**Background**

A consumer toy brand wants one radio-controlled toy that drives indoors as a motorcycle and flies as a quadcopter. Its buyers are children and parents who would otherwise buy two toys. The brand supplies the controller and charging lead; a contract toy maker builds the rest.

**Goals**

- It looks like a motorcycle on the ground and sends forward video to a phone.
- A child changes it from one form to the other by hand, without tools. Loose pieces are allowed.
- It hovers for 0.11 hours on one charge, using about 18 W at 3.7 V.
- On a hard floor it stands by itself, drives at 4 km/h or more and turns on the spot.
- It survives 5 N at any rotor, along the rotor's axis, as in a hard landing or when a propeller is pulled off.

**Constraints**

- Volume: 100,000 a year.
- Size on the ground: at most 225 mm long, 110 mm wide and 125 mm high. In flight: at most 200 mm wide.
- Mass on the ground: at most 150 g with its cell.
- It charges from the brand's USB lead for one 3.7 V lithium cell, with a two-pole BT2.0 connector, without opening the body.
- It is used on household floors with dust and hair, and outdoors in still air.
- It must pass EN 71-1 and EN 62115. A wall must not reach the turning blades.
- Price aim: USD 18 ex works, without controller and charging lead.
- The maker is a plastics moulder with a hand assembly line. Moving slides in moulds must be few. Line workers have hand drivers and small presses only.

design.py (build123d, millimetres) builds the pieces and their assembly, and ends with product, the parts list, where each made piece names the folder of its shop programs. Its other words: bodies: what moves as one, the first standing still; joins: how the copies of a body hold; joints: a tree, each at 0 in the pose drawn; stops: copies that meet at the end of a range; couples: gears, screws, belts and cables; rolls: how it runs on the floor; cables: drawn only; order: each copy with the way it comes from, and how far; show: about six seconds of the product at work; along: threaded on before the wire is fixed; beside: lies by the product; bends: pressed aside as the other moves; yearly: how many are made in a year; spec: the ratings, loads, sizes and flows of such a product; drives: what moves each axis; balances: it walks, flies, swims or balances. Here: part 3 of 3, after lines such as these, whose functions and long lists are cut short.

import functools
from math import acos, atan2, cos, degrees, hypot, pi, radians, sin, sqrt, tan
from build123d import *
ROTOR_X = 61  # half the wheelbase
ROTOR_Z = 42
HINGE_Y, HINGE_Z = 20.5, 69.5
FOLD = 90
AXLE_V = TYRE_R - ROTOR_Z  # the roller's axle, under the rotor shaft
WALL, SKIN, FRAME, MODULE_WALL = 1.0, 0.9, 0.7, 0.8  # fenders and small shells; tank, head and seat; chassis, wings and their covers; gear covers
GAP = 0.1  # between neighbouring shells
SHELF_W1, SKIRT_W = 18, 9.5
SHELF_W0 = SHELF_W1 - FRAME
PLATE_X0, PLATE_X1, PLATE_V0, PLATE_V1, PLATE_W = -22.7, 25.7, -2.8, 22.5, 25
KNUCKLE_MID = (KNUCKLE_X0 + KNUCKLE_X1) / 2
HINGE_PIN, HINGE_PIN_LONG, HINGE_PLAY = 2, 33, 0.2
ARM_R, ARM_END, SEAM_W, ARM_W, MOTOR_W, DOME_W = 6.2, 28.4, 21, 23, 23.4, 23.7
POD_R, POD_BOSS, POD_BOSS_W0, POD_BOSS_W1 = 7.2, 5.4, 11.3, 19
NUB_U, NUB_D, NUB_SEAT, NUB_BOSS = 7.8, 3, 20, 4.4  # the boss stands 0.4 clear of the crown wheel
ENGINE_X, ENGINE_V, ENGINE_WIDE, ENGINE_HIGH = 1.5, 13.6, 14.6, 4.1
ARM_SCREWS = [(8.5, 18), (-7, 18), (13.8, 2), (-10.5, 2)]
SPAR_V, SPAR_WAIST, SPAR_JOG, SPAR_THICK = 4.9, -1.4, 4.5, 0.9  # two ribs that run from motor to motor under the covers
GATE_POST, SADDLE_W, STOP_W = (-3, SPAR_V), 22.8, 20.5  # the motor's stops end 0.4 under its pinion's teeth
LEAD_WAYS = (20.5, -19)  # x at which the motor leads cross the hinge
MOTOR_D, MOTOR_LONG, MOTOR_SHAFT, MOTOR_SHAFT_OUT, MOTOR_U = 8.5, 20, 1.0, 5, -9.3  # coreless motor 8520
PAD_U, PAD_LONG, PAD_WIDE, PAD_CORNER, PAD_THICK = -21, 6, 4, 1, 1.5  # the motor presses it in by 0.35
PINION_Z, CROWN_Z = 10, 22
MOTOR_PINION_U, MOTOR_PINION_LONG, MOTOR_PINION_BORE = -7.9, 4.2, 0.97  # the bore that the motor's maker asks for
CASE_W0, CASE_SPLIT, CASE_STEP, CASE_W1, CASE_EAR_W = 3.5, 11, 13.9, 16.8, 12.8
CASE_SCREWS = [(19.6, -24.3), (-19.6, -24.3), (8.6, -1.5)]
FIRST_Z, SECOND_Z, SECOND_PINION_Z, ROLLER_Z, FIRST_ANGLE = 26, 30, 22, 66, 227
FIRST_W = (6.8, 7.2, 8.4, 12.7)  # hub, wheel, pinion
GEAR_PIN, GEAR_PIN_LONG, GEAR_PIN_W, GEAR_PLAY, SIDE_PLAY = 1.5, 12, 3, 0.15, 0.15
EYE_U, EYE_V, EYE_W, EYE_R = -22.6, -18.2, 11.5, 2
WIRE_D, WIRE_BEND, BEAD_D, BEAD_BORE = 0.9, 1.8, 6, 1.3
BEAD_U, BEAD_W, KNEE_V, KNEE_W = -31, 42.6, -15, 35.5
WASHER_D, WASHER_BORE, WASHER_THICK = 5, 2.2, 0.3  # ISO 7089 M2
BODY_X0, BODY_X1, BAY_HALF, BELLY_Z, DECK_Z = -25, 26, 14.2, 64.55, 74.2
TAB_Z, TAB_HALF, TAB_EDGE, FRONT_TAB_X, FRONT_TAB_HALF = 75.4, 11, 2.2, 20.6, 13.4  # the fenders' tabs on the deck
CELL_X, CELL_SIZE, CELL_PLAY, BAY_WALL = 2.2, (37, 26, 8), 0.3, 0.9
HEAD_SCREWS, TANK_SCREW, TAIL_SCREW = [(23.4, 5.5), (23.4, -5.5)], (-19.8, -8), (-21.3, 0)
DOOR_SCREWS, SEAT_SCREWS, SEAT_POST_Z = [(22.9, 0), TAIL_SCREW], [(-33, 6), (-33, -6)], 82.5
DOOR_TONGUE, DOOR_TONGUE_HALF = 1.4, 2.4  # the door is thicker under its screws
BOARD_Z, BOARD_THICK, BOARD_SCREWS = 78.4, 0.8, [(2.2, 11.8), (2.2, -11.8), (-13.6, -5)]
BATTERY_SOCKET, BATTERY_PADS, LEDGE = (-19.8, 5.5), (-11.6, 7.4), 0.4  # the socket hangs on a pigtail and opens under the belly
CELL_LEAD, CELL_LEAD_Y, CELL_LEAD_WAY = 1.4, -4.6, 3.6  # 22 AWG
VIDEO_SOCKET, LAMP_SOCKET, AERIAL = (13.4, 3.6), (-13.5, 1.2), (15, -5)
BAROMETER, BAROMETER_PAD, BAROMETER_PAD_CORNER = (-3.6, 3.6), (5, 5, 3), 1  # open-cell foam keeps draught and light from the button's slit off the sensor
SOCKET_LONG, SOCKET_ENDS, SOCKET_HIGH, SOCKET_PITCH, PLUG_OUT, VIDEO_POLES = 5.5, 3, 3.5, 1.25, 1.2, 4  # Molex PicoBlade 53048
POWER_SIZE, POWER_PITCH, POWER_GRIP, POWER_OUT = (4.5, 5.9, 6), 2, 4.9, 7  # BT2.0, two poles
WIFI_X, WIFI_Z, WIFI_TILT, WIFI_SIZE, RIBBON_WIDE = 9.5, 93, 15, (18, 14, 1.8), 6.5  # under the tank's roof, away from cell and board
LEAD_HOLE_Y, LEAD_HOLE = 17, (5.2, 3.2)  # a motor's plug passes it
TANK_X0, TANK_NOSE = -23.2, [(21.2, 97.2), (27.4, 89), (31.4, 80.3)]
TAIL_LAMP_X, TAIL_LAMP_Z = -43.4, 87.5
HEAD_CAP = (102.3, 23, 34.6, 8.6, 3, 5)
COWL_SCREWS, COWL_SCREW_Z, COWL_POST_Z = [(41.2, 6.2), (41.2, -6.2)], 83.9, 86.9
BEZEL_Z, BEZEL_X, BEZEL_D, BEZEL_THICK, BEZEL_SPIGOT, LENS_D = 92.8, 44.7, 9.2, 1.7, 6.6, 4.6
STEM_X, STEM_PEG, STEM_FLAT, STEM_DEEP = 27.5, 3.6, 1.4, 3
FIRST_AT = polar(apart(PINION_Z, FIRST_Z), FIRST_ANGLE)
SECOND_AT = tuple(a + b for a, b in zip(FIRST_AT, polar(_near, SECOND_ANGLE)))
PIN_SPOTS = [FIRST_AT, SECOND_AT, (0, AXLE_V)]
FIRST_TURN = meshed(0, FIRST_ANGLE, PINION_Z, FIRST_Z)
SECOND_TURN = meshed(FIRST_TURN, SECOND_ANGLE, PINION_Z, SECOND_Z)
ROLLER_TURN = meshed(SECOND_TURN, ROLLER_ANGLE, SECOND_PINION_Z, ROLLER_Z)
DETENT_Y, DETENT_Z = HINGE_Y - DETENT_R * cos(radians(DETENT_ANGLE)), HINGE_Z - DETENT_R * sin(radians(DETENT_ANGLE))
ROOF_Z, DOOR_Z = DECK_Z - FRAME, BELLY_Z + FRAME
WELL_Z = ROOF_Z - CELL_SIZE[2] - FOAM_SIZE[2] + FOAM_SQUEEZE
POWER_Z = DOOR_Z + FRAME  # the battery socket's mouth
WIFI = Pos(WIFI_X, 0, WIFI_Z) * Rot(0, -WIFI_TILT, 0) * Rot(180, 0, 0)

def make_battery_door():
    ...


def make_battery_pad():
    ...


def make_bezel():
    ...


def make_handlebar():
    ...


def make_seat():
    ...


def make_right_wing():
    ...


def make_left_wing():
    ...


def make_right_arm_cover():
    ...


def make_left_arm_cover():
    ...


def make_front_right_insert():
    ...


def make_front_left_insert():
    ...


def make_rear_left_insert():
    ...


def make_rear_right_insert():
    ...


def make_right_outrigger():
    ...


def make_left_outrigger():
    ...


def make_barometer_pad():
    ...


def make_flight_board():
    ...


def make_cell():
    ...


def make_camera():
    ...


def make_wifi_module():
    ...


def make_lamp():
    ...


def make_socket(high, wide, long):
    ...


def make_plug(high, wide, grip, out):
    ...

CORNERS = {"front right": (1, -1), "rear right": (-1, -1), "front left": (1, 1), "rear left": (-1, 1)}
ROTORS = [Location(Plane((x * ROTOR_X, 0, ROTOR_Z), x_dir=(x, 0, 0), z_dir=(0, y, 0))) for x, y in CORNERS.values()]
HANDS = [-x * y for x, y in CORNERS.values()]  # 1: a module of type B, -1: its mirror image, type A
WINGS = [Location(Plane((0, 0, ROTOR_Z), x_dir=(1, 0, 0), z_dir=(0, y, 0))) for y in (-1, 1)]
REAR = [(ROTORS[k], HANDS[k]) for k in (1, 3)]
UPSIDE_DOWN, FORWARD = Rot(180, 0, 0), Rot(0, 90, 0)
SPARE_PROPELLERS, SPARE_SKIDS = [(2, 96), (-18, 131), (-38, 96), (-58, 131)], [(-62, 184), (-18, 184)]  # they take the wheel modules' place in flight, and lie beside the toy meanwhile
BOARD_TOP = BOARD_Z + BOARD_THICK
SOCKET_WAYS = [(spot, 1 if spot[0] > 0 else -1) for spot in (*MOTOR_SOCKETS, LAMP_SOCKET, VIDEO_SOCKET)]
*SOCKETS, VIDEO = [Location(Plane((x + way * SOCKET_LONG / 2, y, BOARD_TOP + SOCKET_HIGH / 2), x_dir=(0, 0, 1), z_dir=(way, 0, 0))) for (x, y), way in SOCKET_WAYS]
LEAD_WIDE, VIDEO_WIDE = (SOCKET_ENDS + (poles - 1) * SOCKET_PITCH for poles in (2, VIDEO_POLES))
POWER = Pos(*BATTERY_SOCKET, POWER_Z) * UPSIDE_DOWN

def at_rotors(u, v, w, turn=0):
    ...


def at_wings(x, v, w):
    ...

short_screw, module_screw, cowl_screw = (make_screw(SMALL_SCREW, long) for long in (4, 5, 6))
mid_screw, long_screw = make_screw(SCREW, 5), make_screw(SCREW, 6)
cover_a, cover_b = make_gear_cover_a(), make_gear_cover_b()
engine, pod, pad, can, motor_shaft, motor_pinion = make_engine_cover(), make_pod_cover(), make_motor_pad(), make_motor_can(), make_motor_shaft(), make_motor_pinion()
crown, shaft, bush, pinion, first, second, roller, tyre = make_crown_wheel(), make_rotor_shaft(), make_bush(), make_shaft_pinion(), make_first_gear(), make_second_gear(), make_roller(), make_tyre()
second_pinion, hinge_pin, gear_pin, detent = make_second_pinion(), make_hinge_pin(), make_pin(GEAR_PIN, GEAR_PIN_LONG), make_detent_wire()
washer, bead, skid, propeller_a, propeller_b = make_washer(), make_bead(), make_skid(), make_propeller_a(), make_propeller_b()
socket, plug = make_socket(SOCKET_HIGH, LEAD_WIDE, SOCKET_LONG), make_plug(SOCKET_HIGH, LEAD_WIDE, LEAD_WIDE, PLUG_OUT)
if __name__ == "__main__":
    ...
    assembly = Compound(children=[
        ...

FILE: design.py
        *[Pos(x, y, COWL_SCREW_Z) * UPSIDE_DOWN * cowl_screw for x, y in COWL_SCREWS],  # Cowl screw
        Pos(BEZEL_X, 0, BEZEL_Z) * FORWARD * make_bezel(),  # Bezel-1
        Pos(BEZEL_X, 0, BEZEL_Z) * FORWARD * make_camera(),  # Camera-1
        Location() * make_handlebar(),  # Handlebar-1
        Pos(STEM_X, 0, HEAD_CAP[0] - STEM_DEEP - WALL) * UPSIDE_DOWN * module_screw,  # Handlebar screw-1
        Location() * make_seat(),  # Seat-1
        Pos(TAIL_LAMP_X + 1, 0, TAIL_LAMP_Z) * Rot(0, -90, 0) * make_lamp(),  # Tail lamp-1
        Location() * make_battery_door(),  # Battery door-1
        Pos(CELL_X, 0, WELL_Z) * make_battery_pad(),  # Battery pad-1
        Pos(CELL_X, 0, ROOF_Z) * make_cell(),  # Battery-1
        Pos(0, 0, BOARD_Z) * make_flight_board(),  # Flight board-1
        Pos(*BAROMETER, BOARD_TOP) * make_barometer_pad(),  # Barometer pad-1
        WIFI * make_wifi_module(),  # WiFi module-1
        *[place * socket for place in SOCKETS],  # Lead socket
        *[place * plug for place in SOCKETS],  # Lead plug
        VIDEO * make_socket(SOCKET_HIGH, VIDEO_WIDE, SOCKET_LONG),  # Video socket-1
        VIDEO * make_plug(SOCKET_HIGH, VIDEO_WIDE, VIDEO_WIDE, PLUG_OUT),  # Video plug-1

        POWER * make_socket(*POWER_SIZE),  # Battery socket-1
        POWER * make_plug(*POWER_SIZE[:2], POWER_GRIP, POWER_OUT),  # Battery plug-1
        *[Pos(x, y, BOARD_Z + BOARD_THICK) * short_screw for x, y in BOARD_SCREWS],  # Board screw
        *[Pos(x, y, ROOF_Z) * UPSIDE_DOWN * long_screw for x, y in (*HEAD_SCREWS, TANK_SCREW)],  # Body screw
        Pos(*TAIL_SCREW, TAB_Z) * mid_screw,  # Tail screw-1
        *[Pos(x, y, SEAT_POST_Z - WALL) * UPSIDE_DOWN * long_screw for x, y in SEAT_SCREWS],  # Seat screw
        *[Pos(x, y, DOOR_Z - DOOR_TONGUE) * UPSIDE_DOWN * long_screw for x, y in DOOR_SCREWS],  # Door screw
        *[Pos(KNUCKLE_MID - HINGE_PIN_LONG / 2, side * HINGE_Y, HINGE_Z) * FORWARD * hinge_pin for side in (-1, 1)],  # Hinge pin
        *[Pos((BODY_X0 + BODY_X1) / 2, side * DETENT_Y, DETENT_Z) * FORWARD * detent for side in (-1, 1)],  # Detent wire
        WINGS[0] * make_right_wing(),  # Right wing-1
        WINGS[1] * make_left_wing(),  # Left wing-1
        WINGS[0] * make_right_arm_cover(),  # Right arm cover-1
        WINGS[1] * make_left_arm_cover(),  # Left arm cover-1
        *[place * engine for place in at_wings(ENGINE_X, ENGINE_V, PLATE_W)],  # Engine cover
        *[at_wings(x, v, SHELF_W0)[k] * UPSIDE_DOWN * long_screw for k in (0, 1) for x, v in ARM_SCREWS],  # Arm screw
        *[place * pod for place in ROTORS],  # Pod cover
        *[place * UPSIDE_DOWN * short_screw for place in at_rotors(NUB_U, 0, NUB_SEAT)],  # Pod screw
        *[place * pad for place in at_rotors(PAD_U, 0, SHELF_W1)],  # Motor pad
        *[place * FORWARD * can for place in at_rotors(MOTOR_U, 0, MOTOR_W)],  # Motor can
        *[place * FORWARD * motor_shaft for place in at_rotors(MOTOR_U, 0, MOTOR_W)],  # Motor shaft
        *[place * FORWARD * motor_pinion for place in at_rotors(MOTOR_PINION_U, 0, MOTOR_W)],  # Motor pinion
        *[place * crown for place in at_rotors(0, 0, 0, 180 / CROWN_Z)],  # Crown wheel
        *[place * shaft for place in ROTORS],  # Rotor shaft
        *[place * UPSIDE_DOWN * bush for place in at_rotors(0, 0, POD_BOSS_W1)],  # Bush
        *[place * bush for place in at_rotors(0, 0, POD_BOSS_W0)],  # Bush
        *[place * pinion for place in ROTORS],  # Shaft pinion
        ROTORS[0] * make_front_right_insert(),  # Front right insert-1
        ROTORS[1] * make_rear_right_insert(),  # Rear right insert-1
        ROTORS[2] * make_front_left_insert(),  # Front left insert-1
        ROTORS[3] * make_rear_left_insert(),  # Rear left insert-1
        *[ROTORS[k] * cover_a for k in (1, 2)],  # Gear cover A
        *[ROTORS[k] * cover_b for k in (0, 3)],  # Gear cover B
        *[at_rotors(u, v, CASE_EAR_W)[k] * module_screw for k in range(4) for u, v in CASE_SCREWS],  # Module screw
        *[place * gear_pin for spot in PIN_SPOTS for place in at_rotors(*spot, GEAR_PIN_W)],  # Gear pin
        *[place * first for place in at_rotors(*FIRST_AT, 0, FIRST_TURN)],  # First gear
        *[place * second_pinion for place in at_rotors(*SECOND_AT, 0, SECOND_TURN)],  # Second pinion
        *[place * second for place in at_rotors(*SECOND_AT, 0, SECOND_TURN)],  # Second gear
        *[place * roller for place in at_rotors(0, AXLE_V, 0, ROLLER_TURN)],  # Roller
        *[place * tyre for place in at_rotors(0, AXLE_V, 0)],  # Tyre
        ROTORS[1] * make_right_outrigger(),  # Right outrigger-1
        ROTORS[3] * make_left_outrigger(),  # Left outrigger-1
        *[place * Pos(BEAD_U, hand * (BEAD_D / 2 - ROTOR_Z), BEAD_W) * bead for place, hand in REAR],  # Bead
        *[place * Pos(EYE_U, hand * EYE_V, EYE_W + WIRE_D) * washer for place, hand in REAR],  # Washer
        *[place * Pos(EYE_U, hand * EYE_V, EYE_W + WIRE_D + WASHER_THICK) * mid_screw for place, hand in REAR],  # Outrigger screw
        *[Pos(x, y) * propeller_a for x, y in SPARE_PROPELLERS[:2]],  # Propeller A
        *[Pos(x, y) * propeller_b for x, y in SPARE_PROPELLERS[2:]],  # Propeller B
        *[Pos(x, y) * skid for x, y in SPARE_SKIDS],  # Skid
    ])


# ================================================================ product
BLACK, BLUE, SILVER, NATURAL = "#151517 plastic", "#0b95e6 paint", "#d9dbde paint", "white plastic"
SPRING_WIRE = "stainless spring steel 301"
MOTOR = "coreless motor 8.5 x 20, shaft 1, 3.7 V, 46000 rpm"
SIDES = [("right", "Right", -1), ("left", "Left", 1)]
INSERTS = [f"{corner.capitalize()} insert-1" for corner in CORNERS]
COVERS = ["Gear cover B-1", "Gear cover A-1", "Gear cover A-2", "Gear cover B-2"]
UP, DOWN = [0, 0, 1], [0, 0, -1]


def made(name, material, finish, **more):
    return {name: {"folder": name.lower().replace(" ", "_"), "material": material, "finish": finish, **more}}


def copies(name, *numbers):
    return [f"{name}-{n}" for n in numbers]


def put(names, way=None, travel=0):
    return {"put": [names] if isinstance(names, str) else names, **({"from": way, "travel": travel} if way else {})}


def spot(place, *point):
    return [round(value, 3) for value in (place * Pos(*point)).position]


bodies = {"body": ["Chassis-1"]}
joints, couples, drives, stops, cables, order = [], [], [], [], [], []
joins = [["Bezel-1", "Headlight cowl-1", "glue"], ["Camera-1", "Bezel-1", "glue"], ["Tail lamp-1", "Rear fender-1", "glue"],
         ["WiFi module-1", "Tank-1", "glue"], ["Battery pad-1", "Battery door-1", "glue"],  # these two stick by their own adhesive backing
         ["Tank-1", "Front fender-1", "glue"], ["Steering head-1", "Front fender-1", "glue"], ["Battery socket-1", "Chassis-1", "glue"],
         ["Barometer pad-1", "Flight board-1", "glue"],  # at its rim, clear of the sensor's port
         ["Video socket-1", "Flight board-1", "solder"], ["Video plug-1", "Video socket-1", "press"], ["Battery plug-1", "Battery socket-1", "press"]]  # all plugs hold by their contacts and pull out by hand
for n in range(1, len(SOCKETS) + 1):
    joins += [[f"Lead socket-{n}", "Flight board-1", "solder"], [f"Lead plug-{n}", f"Lead socket-{n}", "press"]]

for s, (side, Side, y) in enumerate(SIDES, 1):
    wing, frame, cover, out, inward = f"{side} wing", f"{Side} wing-1", f"{Side} arm cover-1", [0, y, 0], [0, -y, 0]
    arm_screws = copies("Arm screw", *range(len(ARM_SCREWS) * (s - 1) + 1, len(ARM_SCREWS) * s + 1))
    bodies[wing] = [frame, cover, f"Engine cover-{s}", *arm_screws, f"{Side} outrigger-1", f"Washer-{s}", f"Outrigger screw-{s}"]
    # The detent wire holds the wing against each stop, and lets go at about 2.5 N on the ring's edge.
    joints.append({"name": f"{side} fold", "type": "hinge", "on": "body", "moves": wing, "at": [KNUCKLE_MID, y * HINGE_Y, HINGE_Z], "axis": [y, 0, 0], "range": [0, FOLD], "lifted": True, "holds_by": [f"Detent wire-{s}", cover]})
    stops += [{"joint": f"{side} fold", "at": 0, "between": [frame, "Chassis-1"]}, {"joint": f"{side} fold", "at": FOLD, "between": [cover, "Chassis-1"]}]
    joins += [[f"Hinge pin-{s}", "Chassis-1", "press"], [f"Engine cover-{s}", cover, "glue"]]
    steps, last_steps = [put(frame)], []
    for k in (2 * s - 2, 2 * s - 1):
        n, corner, place, hand = k + 1, list(CORNERS)[k], ROTORS[k], HANDS[k]
        x = CORNERS[corner][0]
        pins, screws = copies("Gear pin", n, n + 4, n + 8), copies("Module screw", 3 * n - 2, 3 * n - 1, 3 * n)
        bodies[wing] += [f"Pod cover-{n}", f"Pod screw-{n}", f"Motor pad-{n}", f"Motor can-{n}", *copies("Bush", n, n + 4), INSERTS[k], COVERS[k], *pins, *screws]
        train = [("roller", (0, AXLE_V), [f"Roller-{n}", f"Tyre-{n}"]), ("second gear", SECOND_AT, [f"Second pinion-{n}", f"Second gear-{n}"]), ("first gear", FIRST_AT, [f"First gear-{n}"]), ("rotor", (0, 0), [f"Rotor shaft-{n}", f"Crown wheel-{n}", f"Shaft pinion-{n}"])]
        for name, (u, v), members in train:
            bodies[f"{corner} {name}"] = members
            joints.append({"name": f"{corner} {name}", "type": "hinge", "on": wing, "moves": f"{corner} {name}", "at": spot(place, u, hand * v, FIRST_W[2]), "axis": [0, 1, 0]})
        bodies[f"{corner} motor"] = [f"Motor shaft-{n}", f"Motor pinion-{n}"]
        joints.append({"name": f"{corner} motor", "type": "hinge", "on": wing, "moves": f"{corner} motor", "at": spot(place, MOTOR_U, 0, MOTOR_W), "axis": [x, 0, 0]})
        couples += [{"follows": f"{corner} second gear", "drive": f"{corner} roller", "ratio": -ROLLER_Z / SECOND_PINION_Z, "between": [f"Second pinion-{n}", f"Roller-{n}"]},
                    {"follows": f"{corner} first gear", "drive": f"{corner} second gear", "ratio": -SECOND_Z / PINION_Z, "between": [f"First gear-{n}", f"Second gear-{n}"]},
                    {"follows": f"{corner} rotor", "drive": f"{corner} first gear", "ratio": -FIRST_Z / PINION_Z, "between": [f"Shaft pinion-{n}", f"First gear-{n}"]},
                    {"follows": f"{corner} motor", "drive": f"{corner} rotor", "ratio": -y * CROWN_Z / PINION_Z, "between": [f"Motor pinion-{n}", f"Crown wheel-{n}"]}]
        # 0.9 mN m rated and 1.6 at the board's current limit, through 51.5 to 1 at 65%; 820 rpm at the roller is 4.8 km/h.
        # In flight the same motor turns a propeller on the rotor shaft. With the cell's sag, four lift 150 g on a fresh cell (14,900 rpm, 1.9 A each) and 125 g at 3.7 V;
        # the 105 g of the flight form hover at 12,400 rpm and 1.3 A each. Only the ground drive is listed
        drives.append({"joint": f"{corner} roller", "by": [f"Motor can-{n}", f"Motor shaft-{n}"], "rated": 0.03, "peak": 0.05, "speed": 4900})
        joins += [[f"Pod cover-{n}", frame, "snap"], [INSERTS[k], frame, "snap"], [f"Motor pad-{n}", frame, "press"], [f"Tyre-{n}", f"Roller-{n}", "press"],  # the tyre is stretched on
                  [f"Motor pinion-{n}", f"Motor shaft-{n}", "press"], [f"Crown wheel-{n}", f"Rotor shaft-{n}", "press"], [f"Shaft pinion-{n}", f"Rotor shaft-{n}", "press"],
                  *[[name, frame, "press"] for name in copies("Bush", n, n + 4)]]
        order += [{"group": f"{corner} shaft", "steps": [put(f"Crown wheel-{n}"), put(f"Rotor shaft-{n}", out, 24)]},
                  {"group": f"{corner} motor", "steps": [put([f"Motor can-{n}", f"Motor shaft-{n}"]), put(f"Motor pinion-{n}", [x, 0, 0], 6)]},
                  {"group": f"{corner} roller", "steps": [put(f"Roller-{n}"), put(f"Tyre-{n}", out, 6)]},
                  {"group": f"{corner} module", "steps": [put(INSERTS[k]), put(pins, out, 14), put(f"Second pinion-{n}", out, 14), put(f"@{corner} roller", out, 14), put(f"First gear-{n}", out, 10), put(f"Second gear-{n}", out, 10), put(COVERS[k], out, 10), put(screws, out, 10)]}]
        # The shaft pinion is pressed on against a shim, which sets the shaft's end float. The motor's leads are laid in the arm before its covers go on.
        steps += [put(f"Bush-{n}", out, 10), put(f"Bush-{n + 4}", inward, 10), put(f"@{corner} shaft", out, 24), put(f"Shaft pinion-{n}", inward, 12), put(f"Motor pad-{n}", out, 10),
                  put(f"@{corner} motor", out, 10), put(f"Pod cover-{n}", out, 16), put(f"Pod screw-{n}", inward, 16)]
        last_steps.append(put(f"@{corner} module", inward, 18))
    rear, hand = REAR[s - 1]
    bodies[f"{side} bead"] = [f"Bead-{s}"]
    joints.append({"name": f"{side} bead", "type": "hinge", "on": wing, "moves": f"{side} bead", "at": spot(rear, BEAD_U, hand * (BEAD_D / 2 - ROTOR_Z), BEAD_W), "axis": [0, 1, 0], "slack": True})
    order += [{"group": f"{side} outrigger", "steps": [put(f"Bead-{s}"), put(f"{Side} outrigger-1", out, 24)]},
              {"group": wing, "steps": [*steps, put(cover, out, 16), put(f"Engine cover-{s}", out, 10), put(arm_screws, inward, 16), *last_steps,
                                        put(f"@{side} outrigger", out, 24), put(f"Washer-{s}", out, 8), put(f"Outrigger screw-{s}", out, 10)]}]

order += [{"group": "board", "steps": [put("Flight board-1"), put([*copies("Lead socket", *range(1, len(SOCKETS) + 1)), "Video socket-1"], UP, 6), put("Barometer pad-1", UP, 6)]},
          {"group": "door", "steps": [put("Battery door-1"), put("Battery pad-1", UP, 5)]},
          {"group": "tail", "steps": [put("Rear fender-1"), put("Tail lamp-1", [1, 0, 0], 8), put("Seat-1", UP, 25), put(copies("Seat screw", 1, 2), DOWN, 20)]},
          {"group": "head", "steps": [put("Steering head-1"), put("Handlebar-1", UP, 8), put("Handlebar screw-1", DOWN, 26)]},
          {"group": "headlight", "steps": [put("Headlight cowl-1"), put("Bezel-1", [1, 0, 0], 6), put("Camera-1", [-1, 0, 0], 12)]},
          {"group": "tank", "steps": [put("Tank-1"), put("WiFi module-1", DOWN, 24)]},
          # Tank and head are cemented to the fender's tab. The camera's ribbon is then latched into the WiFi module through the tank's open underside.
          {"group": "top", "steps": [put("Front fender-1"), put("@tank", UP, 30), put("@head", UP, 30), put("@headlight", UP, 22), put(copies("Cowl screw", 1, 2), DOWN, 10)]},
          put("Chassis-1"), put(copies("Detent wire", 1, 2), [-1, 0, 0], 55), put("@tail", UP, 14), put("Tail screw-1", UP, 14),
          put("Battery socket-1", UP, 14), put("@board", UP, 14), put(copies("Board screw", 1, 2, 3), UP, 8),
          put("Battery-1", DOWN, 12), put("@door", DOWN, 6), put(copies("Door screw", 1, 2), DOWN, 8),
          put("@right wing", [0, -1, 0], 30), put("@left wing", [0, 1, 0], 30), put(copies("Hinge pin", 1, 2), [-1, 0, 0], 50),
          put([*copies("Lead plug", 1, 3), "Video plug-1"], [1, 0, 0], 5), put(copies("Lead plug", 2, 4, 5), [-1, 0, 0], 4), put("@top", UP, 30), put(copies("Body screw", 1, 2, 3), DOWN, 16),
          put("Battery plug-1", DOWN, 8), put([*copies("Propeller A", 1, 2), *copies("Propeller B", 1, 2), *copies("Skid", 1, 2)], UP, 10)]

# One rail, 3.7 V from the cell: 4.8 A in a hover, 9 A at most, by 22 AWG leads, the battery plug and its socket's pigtail to the board. A regulator makes 3.0 V, 60 mA, for processor, radio and sensors.
# To charge, the plug is pulled from under the belly and joined to the USB charging lead, a separate article; the door is opened only to replace a worn cell.
# Each motor (0.48 ohm; 2 A at full throttle, 6 A if it were left stalled) has an H-bridge on the board (5 A, 20 A pulsed) and two leads, ordered 70 long, that run through the arm and the hinge to plugs 1 to 4.
# A shunt in each bridge lets the processor hold its motor to 2.2 A, within the plug's rating, and cut it off after 0.3 s at that limit. It ramps each motor up, and lets it stop before it reverses it.
# Plug 5 feeds the tail lamp (9 mA), which lights the open underside of the tail. The video plug carries the WiFi module's feed (3.7 V, 200 mA), its enable and a serial line; the module feeds the camera by its ribbon.
# Gyro, accelerometer and barometer sit on the board. The power button, the radio's stop command, a lost signal and a low cell each switch all four bridges off.
PLUG_Z = BOARD_TOP + SOCKET_HIGH / 2


def plug_end(k, pole):
    (x, y), way = SOCKET_WAYS[k]
    return [x + way * (SOCKET_LONG / 2 + PLUG_OUT), y + pole * SOCKET_PITCH / 2, PLUG_Z]


def lead(d, colour, *through):
    cables.append({"d": d, "finish": f"{colour} plastic", "through": [list(point) for point in through]})


for k, (x, y) in enumerate(CORNERS.values()):
    wing, way = "right wing" if y < 0 else "left wing", LEAD_WAYS[x < 0]
    for pole in (1, -1):
        lane = way + x * pole * 0.5
        lead(0.8, "black",
             (wing, [x * (ROTOR_X + MOTOR_U - MOTOR_LONG + 0.4), y * MOTOR_W, ROTOR_Z + pole * 1.2], [-x, 0, 0]),
             (wing, [x * (ARM_END - 2), y * MOTOR_W, ROTOR_Z + pole * 0.6], [-x, 0, 0]),
             (wing, [lane, y * (SADDLE_W + 0.75), ROTOR_Z + SPAR_V], UP),
             (wing, [lane, y * (SHELF_W1 + 1.2), ROTOR_Z + PLATE_V1 - 7], [0, -0.4 * y, 1]),
             (wing, [lane, y * (SHELF_W0 + 0.1), ROTOR_Z + PLATE_V1 - 0.5], [0, 0.2 * y, 1]),
             ("body", [lane, y * (HINGE_Y - 1), HINGE_Z], [0, -0.2 * y, 1]),  # near the hinge's axis, so that folding takes no length
             ("body", [lane, y * (LEAD_HOLE_Y + 0.2), ROOF_Z + 0.4], [0, -0.3 * y, 1]),
             ("body", [lane + x * 0.8, y * (LEAD_HOLE_Y - 1.6 - 0.3 * pole), BOARD_Z + 0.2], [0, -y, 1]) if x > 0 else ("body", [lane + 1, y * (LEAD_HOLE_Y - 1.6), BOARD_Z], [0.6, -0.6 * y, 1]),
             ("body", plug_end(k, -y * pole), [-x, 0, 0]))
for pole, colour in ((1, "red"), (-1, "black")):
    (x, y), (pad_x, pad_y), off = BATTERY_SOCKET, BATTERY_PADS, pole * POWER_PITCH / 2
    lead(CELL_LEAD, colour, ("body", [x, y + off, POWER_Z + POWER_SIZE[2]], UP), ("body", [x, y + off, BOARD_TOP + 0.4], UP),
         ("body", [(x + pad_x) / 2, (y + pad_y) / 2 + off, BOARD_TOP + 4.6], [pad_x - x, pad_y - y, 0]), ("body", [pad_x, pad_y + off, BOARD_TOP], DOWN))
    rear, lane, low = CELL_X - CELL_SIZE[0] / 2, CELL_LEAD_Y - pole * (CELL_LEAD + GAP) / 2, POWER_Z - POWER_OUT
    lead(CELL_LEAD, colour, ("body", [rear, lane, ROOF_Z - 2], [-1, 0, 0]), ("body", [rear - 4.5, lane, ROOF_Z - 6.5], DOWN), ("body", [rear - 4.5, lane, low], DOWN),
         ("body", [x - 0.5, (lane + y + off) / 2, low - (y + off - lane) / 2], [0.1, 1, 0]), ("body", [x, y + off, low], UP))
    x, y, z = plug_end(4, pole)
    lead(0.6, colour, ("body", [x, y, z], [-1, 0, 0]), ("body", [TANK_X0 - 2, y, z + 0.4], [-1, 0, 0.1]), ("body", [SEAT_SCREWS[0][0], pole * 1.2, TAIL_LAMP_Z - 2], [-1, 0, 0.6]), ("body", [TAIL_LAMP_X + 5, pole * 1.2, TAIL_LAMP_Z], [-1, 0, 0]))
WIFI_AHEAD = [cos(radians(WIFI_TILT)), 0, sin(radians(WIFI_TILT))]
WIFI_ASTERN = [-part for part in WIFI_AHEAD]
for pole, colour in ((-3, "red"), (-1, "black"), (1, "white"), (3, "yellow")):  # long enough to be plugged in before the top comes down
    x, y, z = plug_end(5, pole)
    lead(0.6, colour, ("body", [x, y, z], [1, 0, 0]), ("body", [x + 2.4, y, z + 2], UP), ("body", [x, y, z + 4], [-1, 0, 0]), ("body", [-1, y, z + 3.6], [-1, 0, 0]), ("body", [-3.2, y, z + 5.6], UP),
         ("body", spot(WIFI, -WIFI_SIZE[0] / 2, -y, 0.5), WIFI_AHEAD))
lead(0.3, "orange", ("body", [BEZEL_X - 6.2, 0, BEZEL_Z - 2], [-1, 0, 0]), ("body", [STEM_X + 1, 0, BEZEL_Z - 7], [-1, 0, 0]), ("body", [WIFI_X + 12, 0, BEZEL_Z + 0.6], [-1, 0, 0.3]),
     ("body", spot(WIFI, WIFI_SIZE[0] / 2, 0, WIFI_SIZE[2] - 0.4), WIFI_ASTERN))  # the camera's ribbon
lead(0.6, "grey", ("body", spot(WIFI, -WIFI_SIZE[0] / 2, -6.4, 0.5), WIFI_ASTERN), ("body", [-5, 10, 86], [0, 1, -0.4]), ("body", [1, 13.5, 85], [1, 0, 0]), ("body", [14, 14, 86], [1, 0, 0.1]))  # the video link's quarter-wave aerial
lead(0.6, "grey", ("body", [*AERIAL, BOARD_TOP], UP), ("body", [AERIAL[0] - 4, AERIAL[1] - 1, 88], [-1, 0, 0.1]), ("body", [-10, AERIAL[1] - 3, 85], [-1, 0, -0.2]))  # the radio's quarter-wave aerial


product = {
    "name": "Folding motorcycle quadcopter",
    "yearly": 100000,
    "pieces": {
        **made("Chassis", "PA6", BLACK), **made("Battery door", "PA6", BLACK), **made("Battery pad", "foam", "dark grey foam"),
        **made("Tank", "ABS", BLUE), **made("Seat", "PP", BLACK), **made("Steering head", "ABS", BLACK), **made("Handlebar", "ABS", BLACK),
        **made("Front fender", "ABS", SILVER, inside=BLACK), **made("Rear fender", "ABS", SILVER), **made("Headlight cowl", "ABS", BLUE), **made("Bezel", "ABS", BLACK),
        **made("Right wing", "PP", BLACK), **made("Left wing", "PP", BLACK), **made("Right arm cover", "PA6", BLACK), **made("Left arm cover", "PA6", BLACK),
        **made("Engine cover", "ABS", "#b4b6ba paint"), **made("Pod cover", "PA6", BLUE), **made("Motor pad", "rubber NR", "black rubber"),
        **made("Motor pinion", "PA6", NATURAL), **made("Crown wheel", "acetal (POM)", NATURAL), **made("Shaft pinion", "PA6", BLACK),
        **made("Rotor shaft", "stainless steel 304", "stainless steel"), **made("Hinge pin", "stainless steel 304", "stainless steel"),
        **made("Front right insert", "PP", BLACK), **made("Rear right insert", "PP", BLACK), **made("Front left insert", "PP", BLACK), **made("Rear left insert", "PP", BLACK),
        **made("Gear cover A", "PP", BLACK), **made("Gear cover B", "PP", BLACK),
        **made("First gear", "acetal (POM)", NATURAL), **made("Second gear", "PA6", NATURAL), **made("Second pinion", "PA6", NATURAL), **made("Roller", "acetal (POM)", BLACK), **made("Tyre", "TPE", "black rubber"),
        **made("Right outrigger", SPRING_WIRE, "stainless steel", set=True), **made("Left outrigger", SPRING_WIRE, "stainless steel", set=True),
        **made("Detent wire", SPRING_WIRE, "stainless steel", flexible=True),
        **made("Propeller A", "PP", BLACK), **made("Propeller B", "PP", BLACK), **made("Skid", "PP", BLACK), **made("Flight board", "FR4", "green"),
        **made("Barometer pad", "foam", "black foam"),
        "Motor can": {"bought": MOTOR, "material": "steel, nickel plated", "finish": "nickel", "grams": 5.47},
        "Motor shaft": {"bought": MOTOR, "material": "stainless steel", "finish": "steel", "grams": 0.18},
        "Battery": {"bought": "lithium polymer pouch cell 802635, 8 x 26 x 37, 3.7 V, 600 mAh, 25C, with protection board, PTC thermistor and 22 AWG leads", "material": "foil pouch, lithium polymer", "finish": "silver foil", "grams": 15.3},
        "Camera": {"bought": "camera module 0.3 megapixel, 2.8 V 0.1 W, with lens and ribbon", "material": "plastic", "finish": "black plastic", "grams": 0.6},
        "WiFi module": {"bought": "WiFi video module 2.4 GHz, 3.7 V 0.7 W, with ribbon socket and wire aerial, on foam tape", "material": "circuit board", "finish": "blue plastic", "grams": 1.6},
        "Tail lamp": {"bought": "LED 3", "finish": "red plastic"},
        "Lead socket": {"bought": "PicoBlade 1.25 right-angle header, 2 poles, 2.5 A", "material": "PA6", "finish": NATURAL, "grams": 0.08},
        "Lead plug": {"bought": "PicoBlade 1.25 keyed plug, 2 poles, 2.5 A", "material": "PA6", "finish": NATURAL, "grams": 0.05},
        "Video socket": {"bought": "PicoBlade 1.25 right-angle header, 4 poles, 1 A", "material": "PA6", "finish": NATURAL, "grams": 0.12},
        "Video plug": {"bought": "PicoBlade 1.25 keyed plug, 4 poles, 1 A", "material": "PA6", "finish": NATURAL, "grams": 0.08},
        "Battery socket": {"bought": "BT2.0 socket for flight cells, 2 poles, 9 A, on a 22 AWG pigtail", "material": "PA6", "finish": NATURAL, "grams": 0.2},
        "Battery plug": {"bought": "BT2.0 keyed plug for flight cells, 2 poles, 9 A", "material": "PA6", "finish": NATURAL, "grams": 0.15},
        "Bush": {"bought": "flanged sintered bush 1.5 x 3 x 3, flange 4 x 0.4", "material": "sintered bronze SINT-A50, oil-soaked", "finish": "bronze", "grams": 0.11},
        "Bead": {"bought": "brass bead 6 mm, hole 1.3, nickel plated", "material": "brass", "finish": "nickel", "grams": 0.9},
        "Gear pin": {"bought": "ISO2338 1.5x12"}, "Washer": {"bought": "ISO7089 M2"},
        "Board screw": {"bought": "TAPPING 1.4x4"}, "Pod screw": {"bought": "TAPPING 1.4x4"}, "Module screw": {"bought": "TAPPING 1.4x5"}, "Handlebar screw": {"bought": "TAPPING 1.4x5"},
        "Cowl screw": {"bought": "TAPPING 1.4x6"}, "Tail screw": {"bought": "TAPPING 1.7x5"}, "Outrigger screw": {"bought": "TAPPING 1.7x5"},
        "Body screw": {"bought": "TAPPING 1.7x6"}, "Seat screw": {"bought": "TAPPING 1.7x6"}, "Arm screw": {"bought": "TAPPING 1.7x6"}, "Door screw": {"bought": "TAPPING 1.7x6"},
    },
    "bodies": bodies,
    "joins": joins,
    "joints": joints,
    "stops": stops,
    "couples": couples,
    "drives": drives,
    "bends": [[f"Detent wire-{s}", f"{Side} arm cover-1"] for s, (_, Side, _) in enumerate(SIDES, 1)],
    "rolls": {"along": [1, 0, 0], "wheels": [[f"{corner} roller", f"Tyre-{n}"] for n, corner in enumerate(CORNERS, 1)]},
    "balances": True,  # it flies; on the ground it stands by itself
    "beside": [*copies("Propeller A", 1, 2), *copies("Propeller B", 1, 2), *copies("Skid", 1, 2)],
    "cables": cables,
    "order": order,
    "show": [{"move": {"roll": 120}, "seconds": 1.6}, {"move": {"roll": 0}, "seconds": 1.4},
             {"move": {"right fold": FOLD, "left fold": FOLD}, "seconds": 1.6}, {"move": {"right fold": 0, "left fold": 0}, "seconds": 1.4}],
    "spec": {"size": [200, None, 110], "grams": 120, "volts": 3.7, "watts": 18, "run_hours": 0.11,
             "loads": [{"on": "Pod cover-1", "newtons": 5, "way": [0, 1, 0], "at": spot(ROTORS[0], 0, 0, DOME_W + POD_R)}]},  # a hard landing, or a propeller pulled off
}
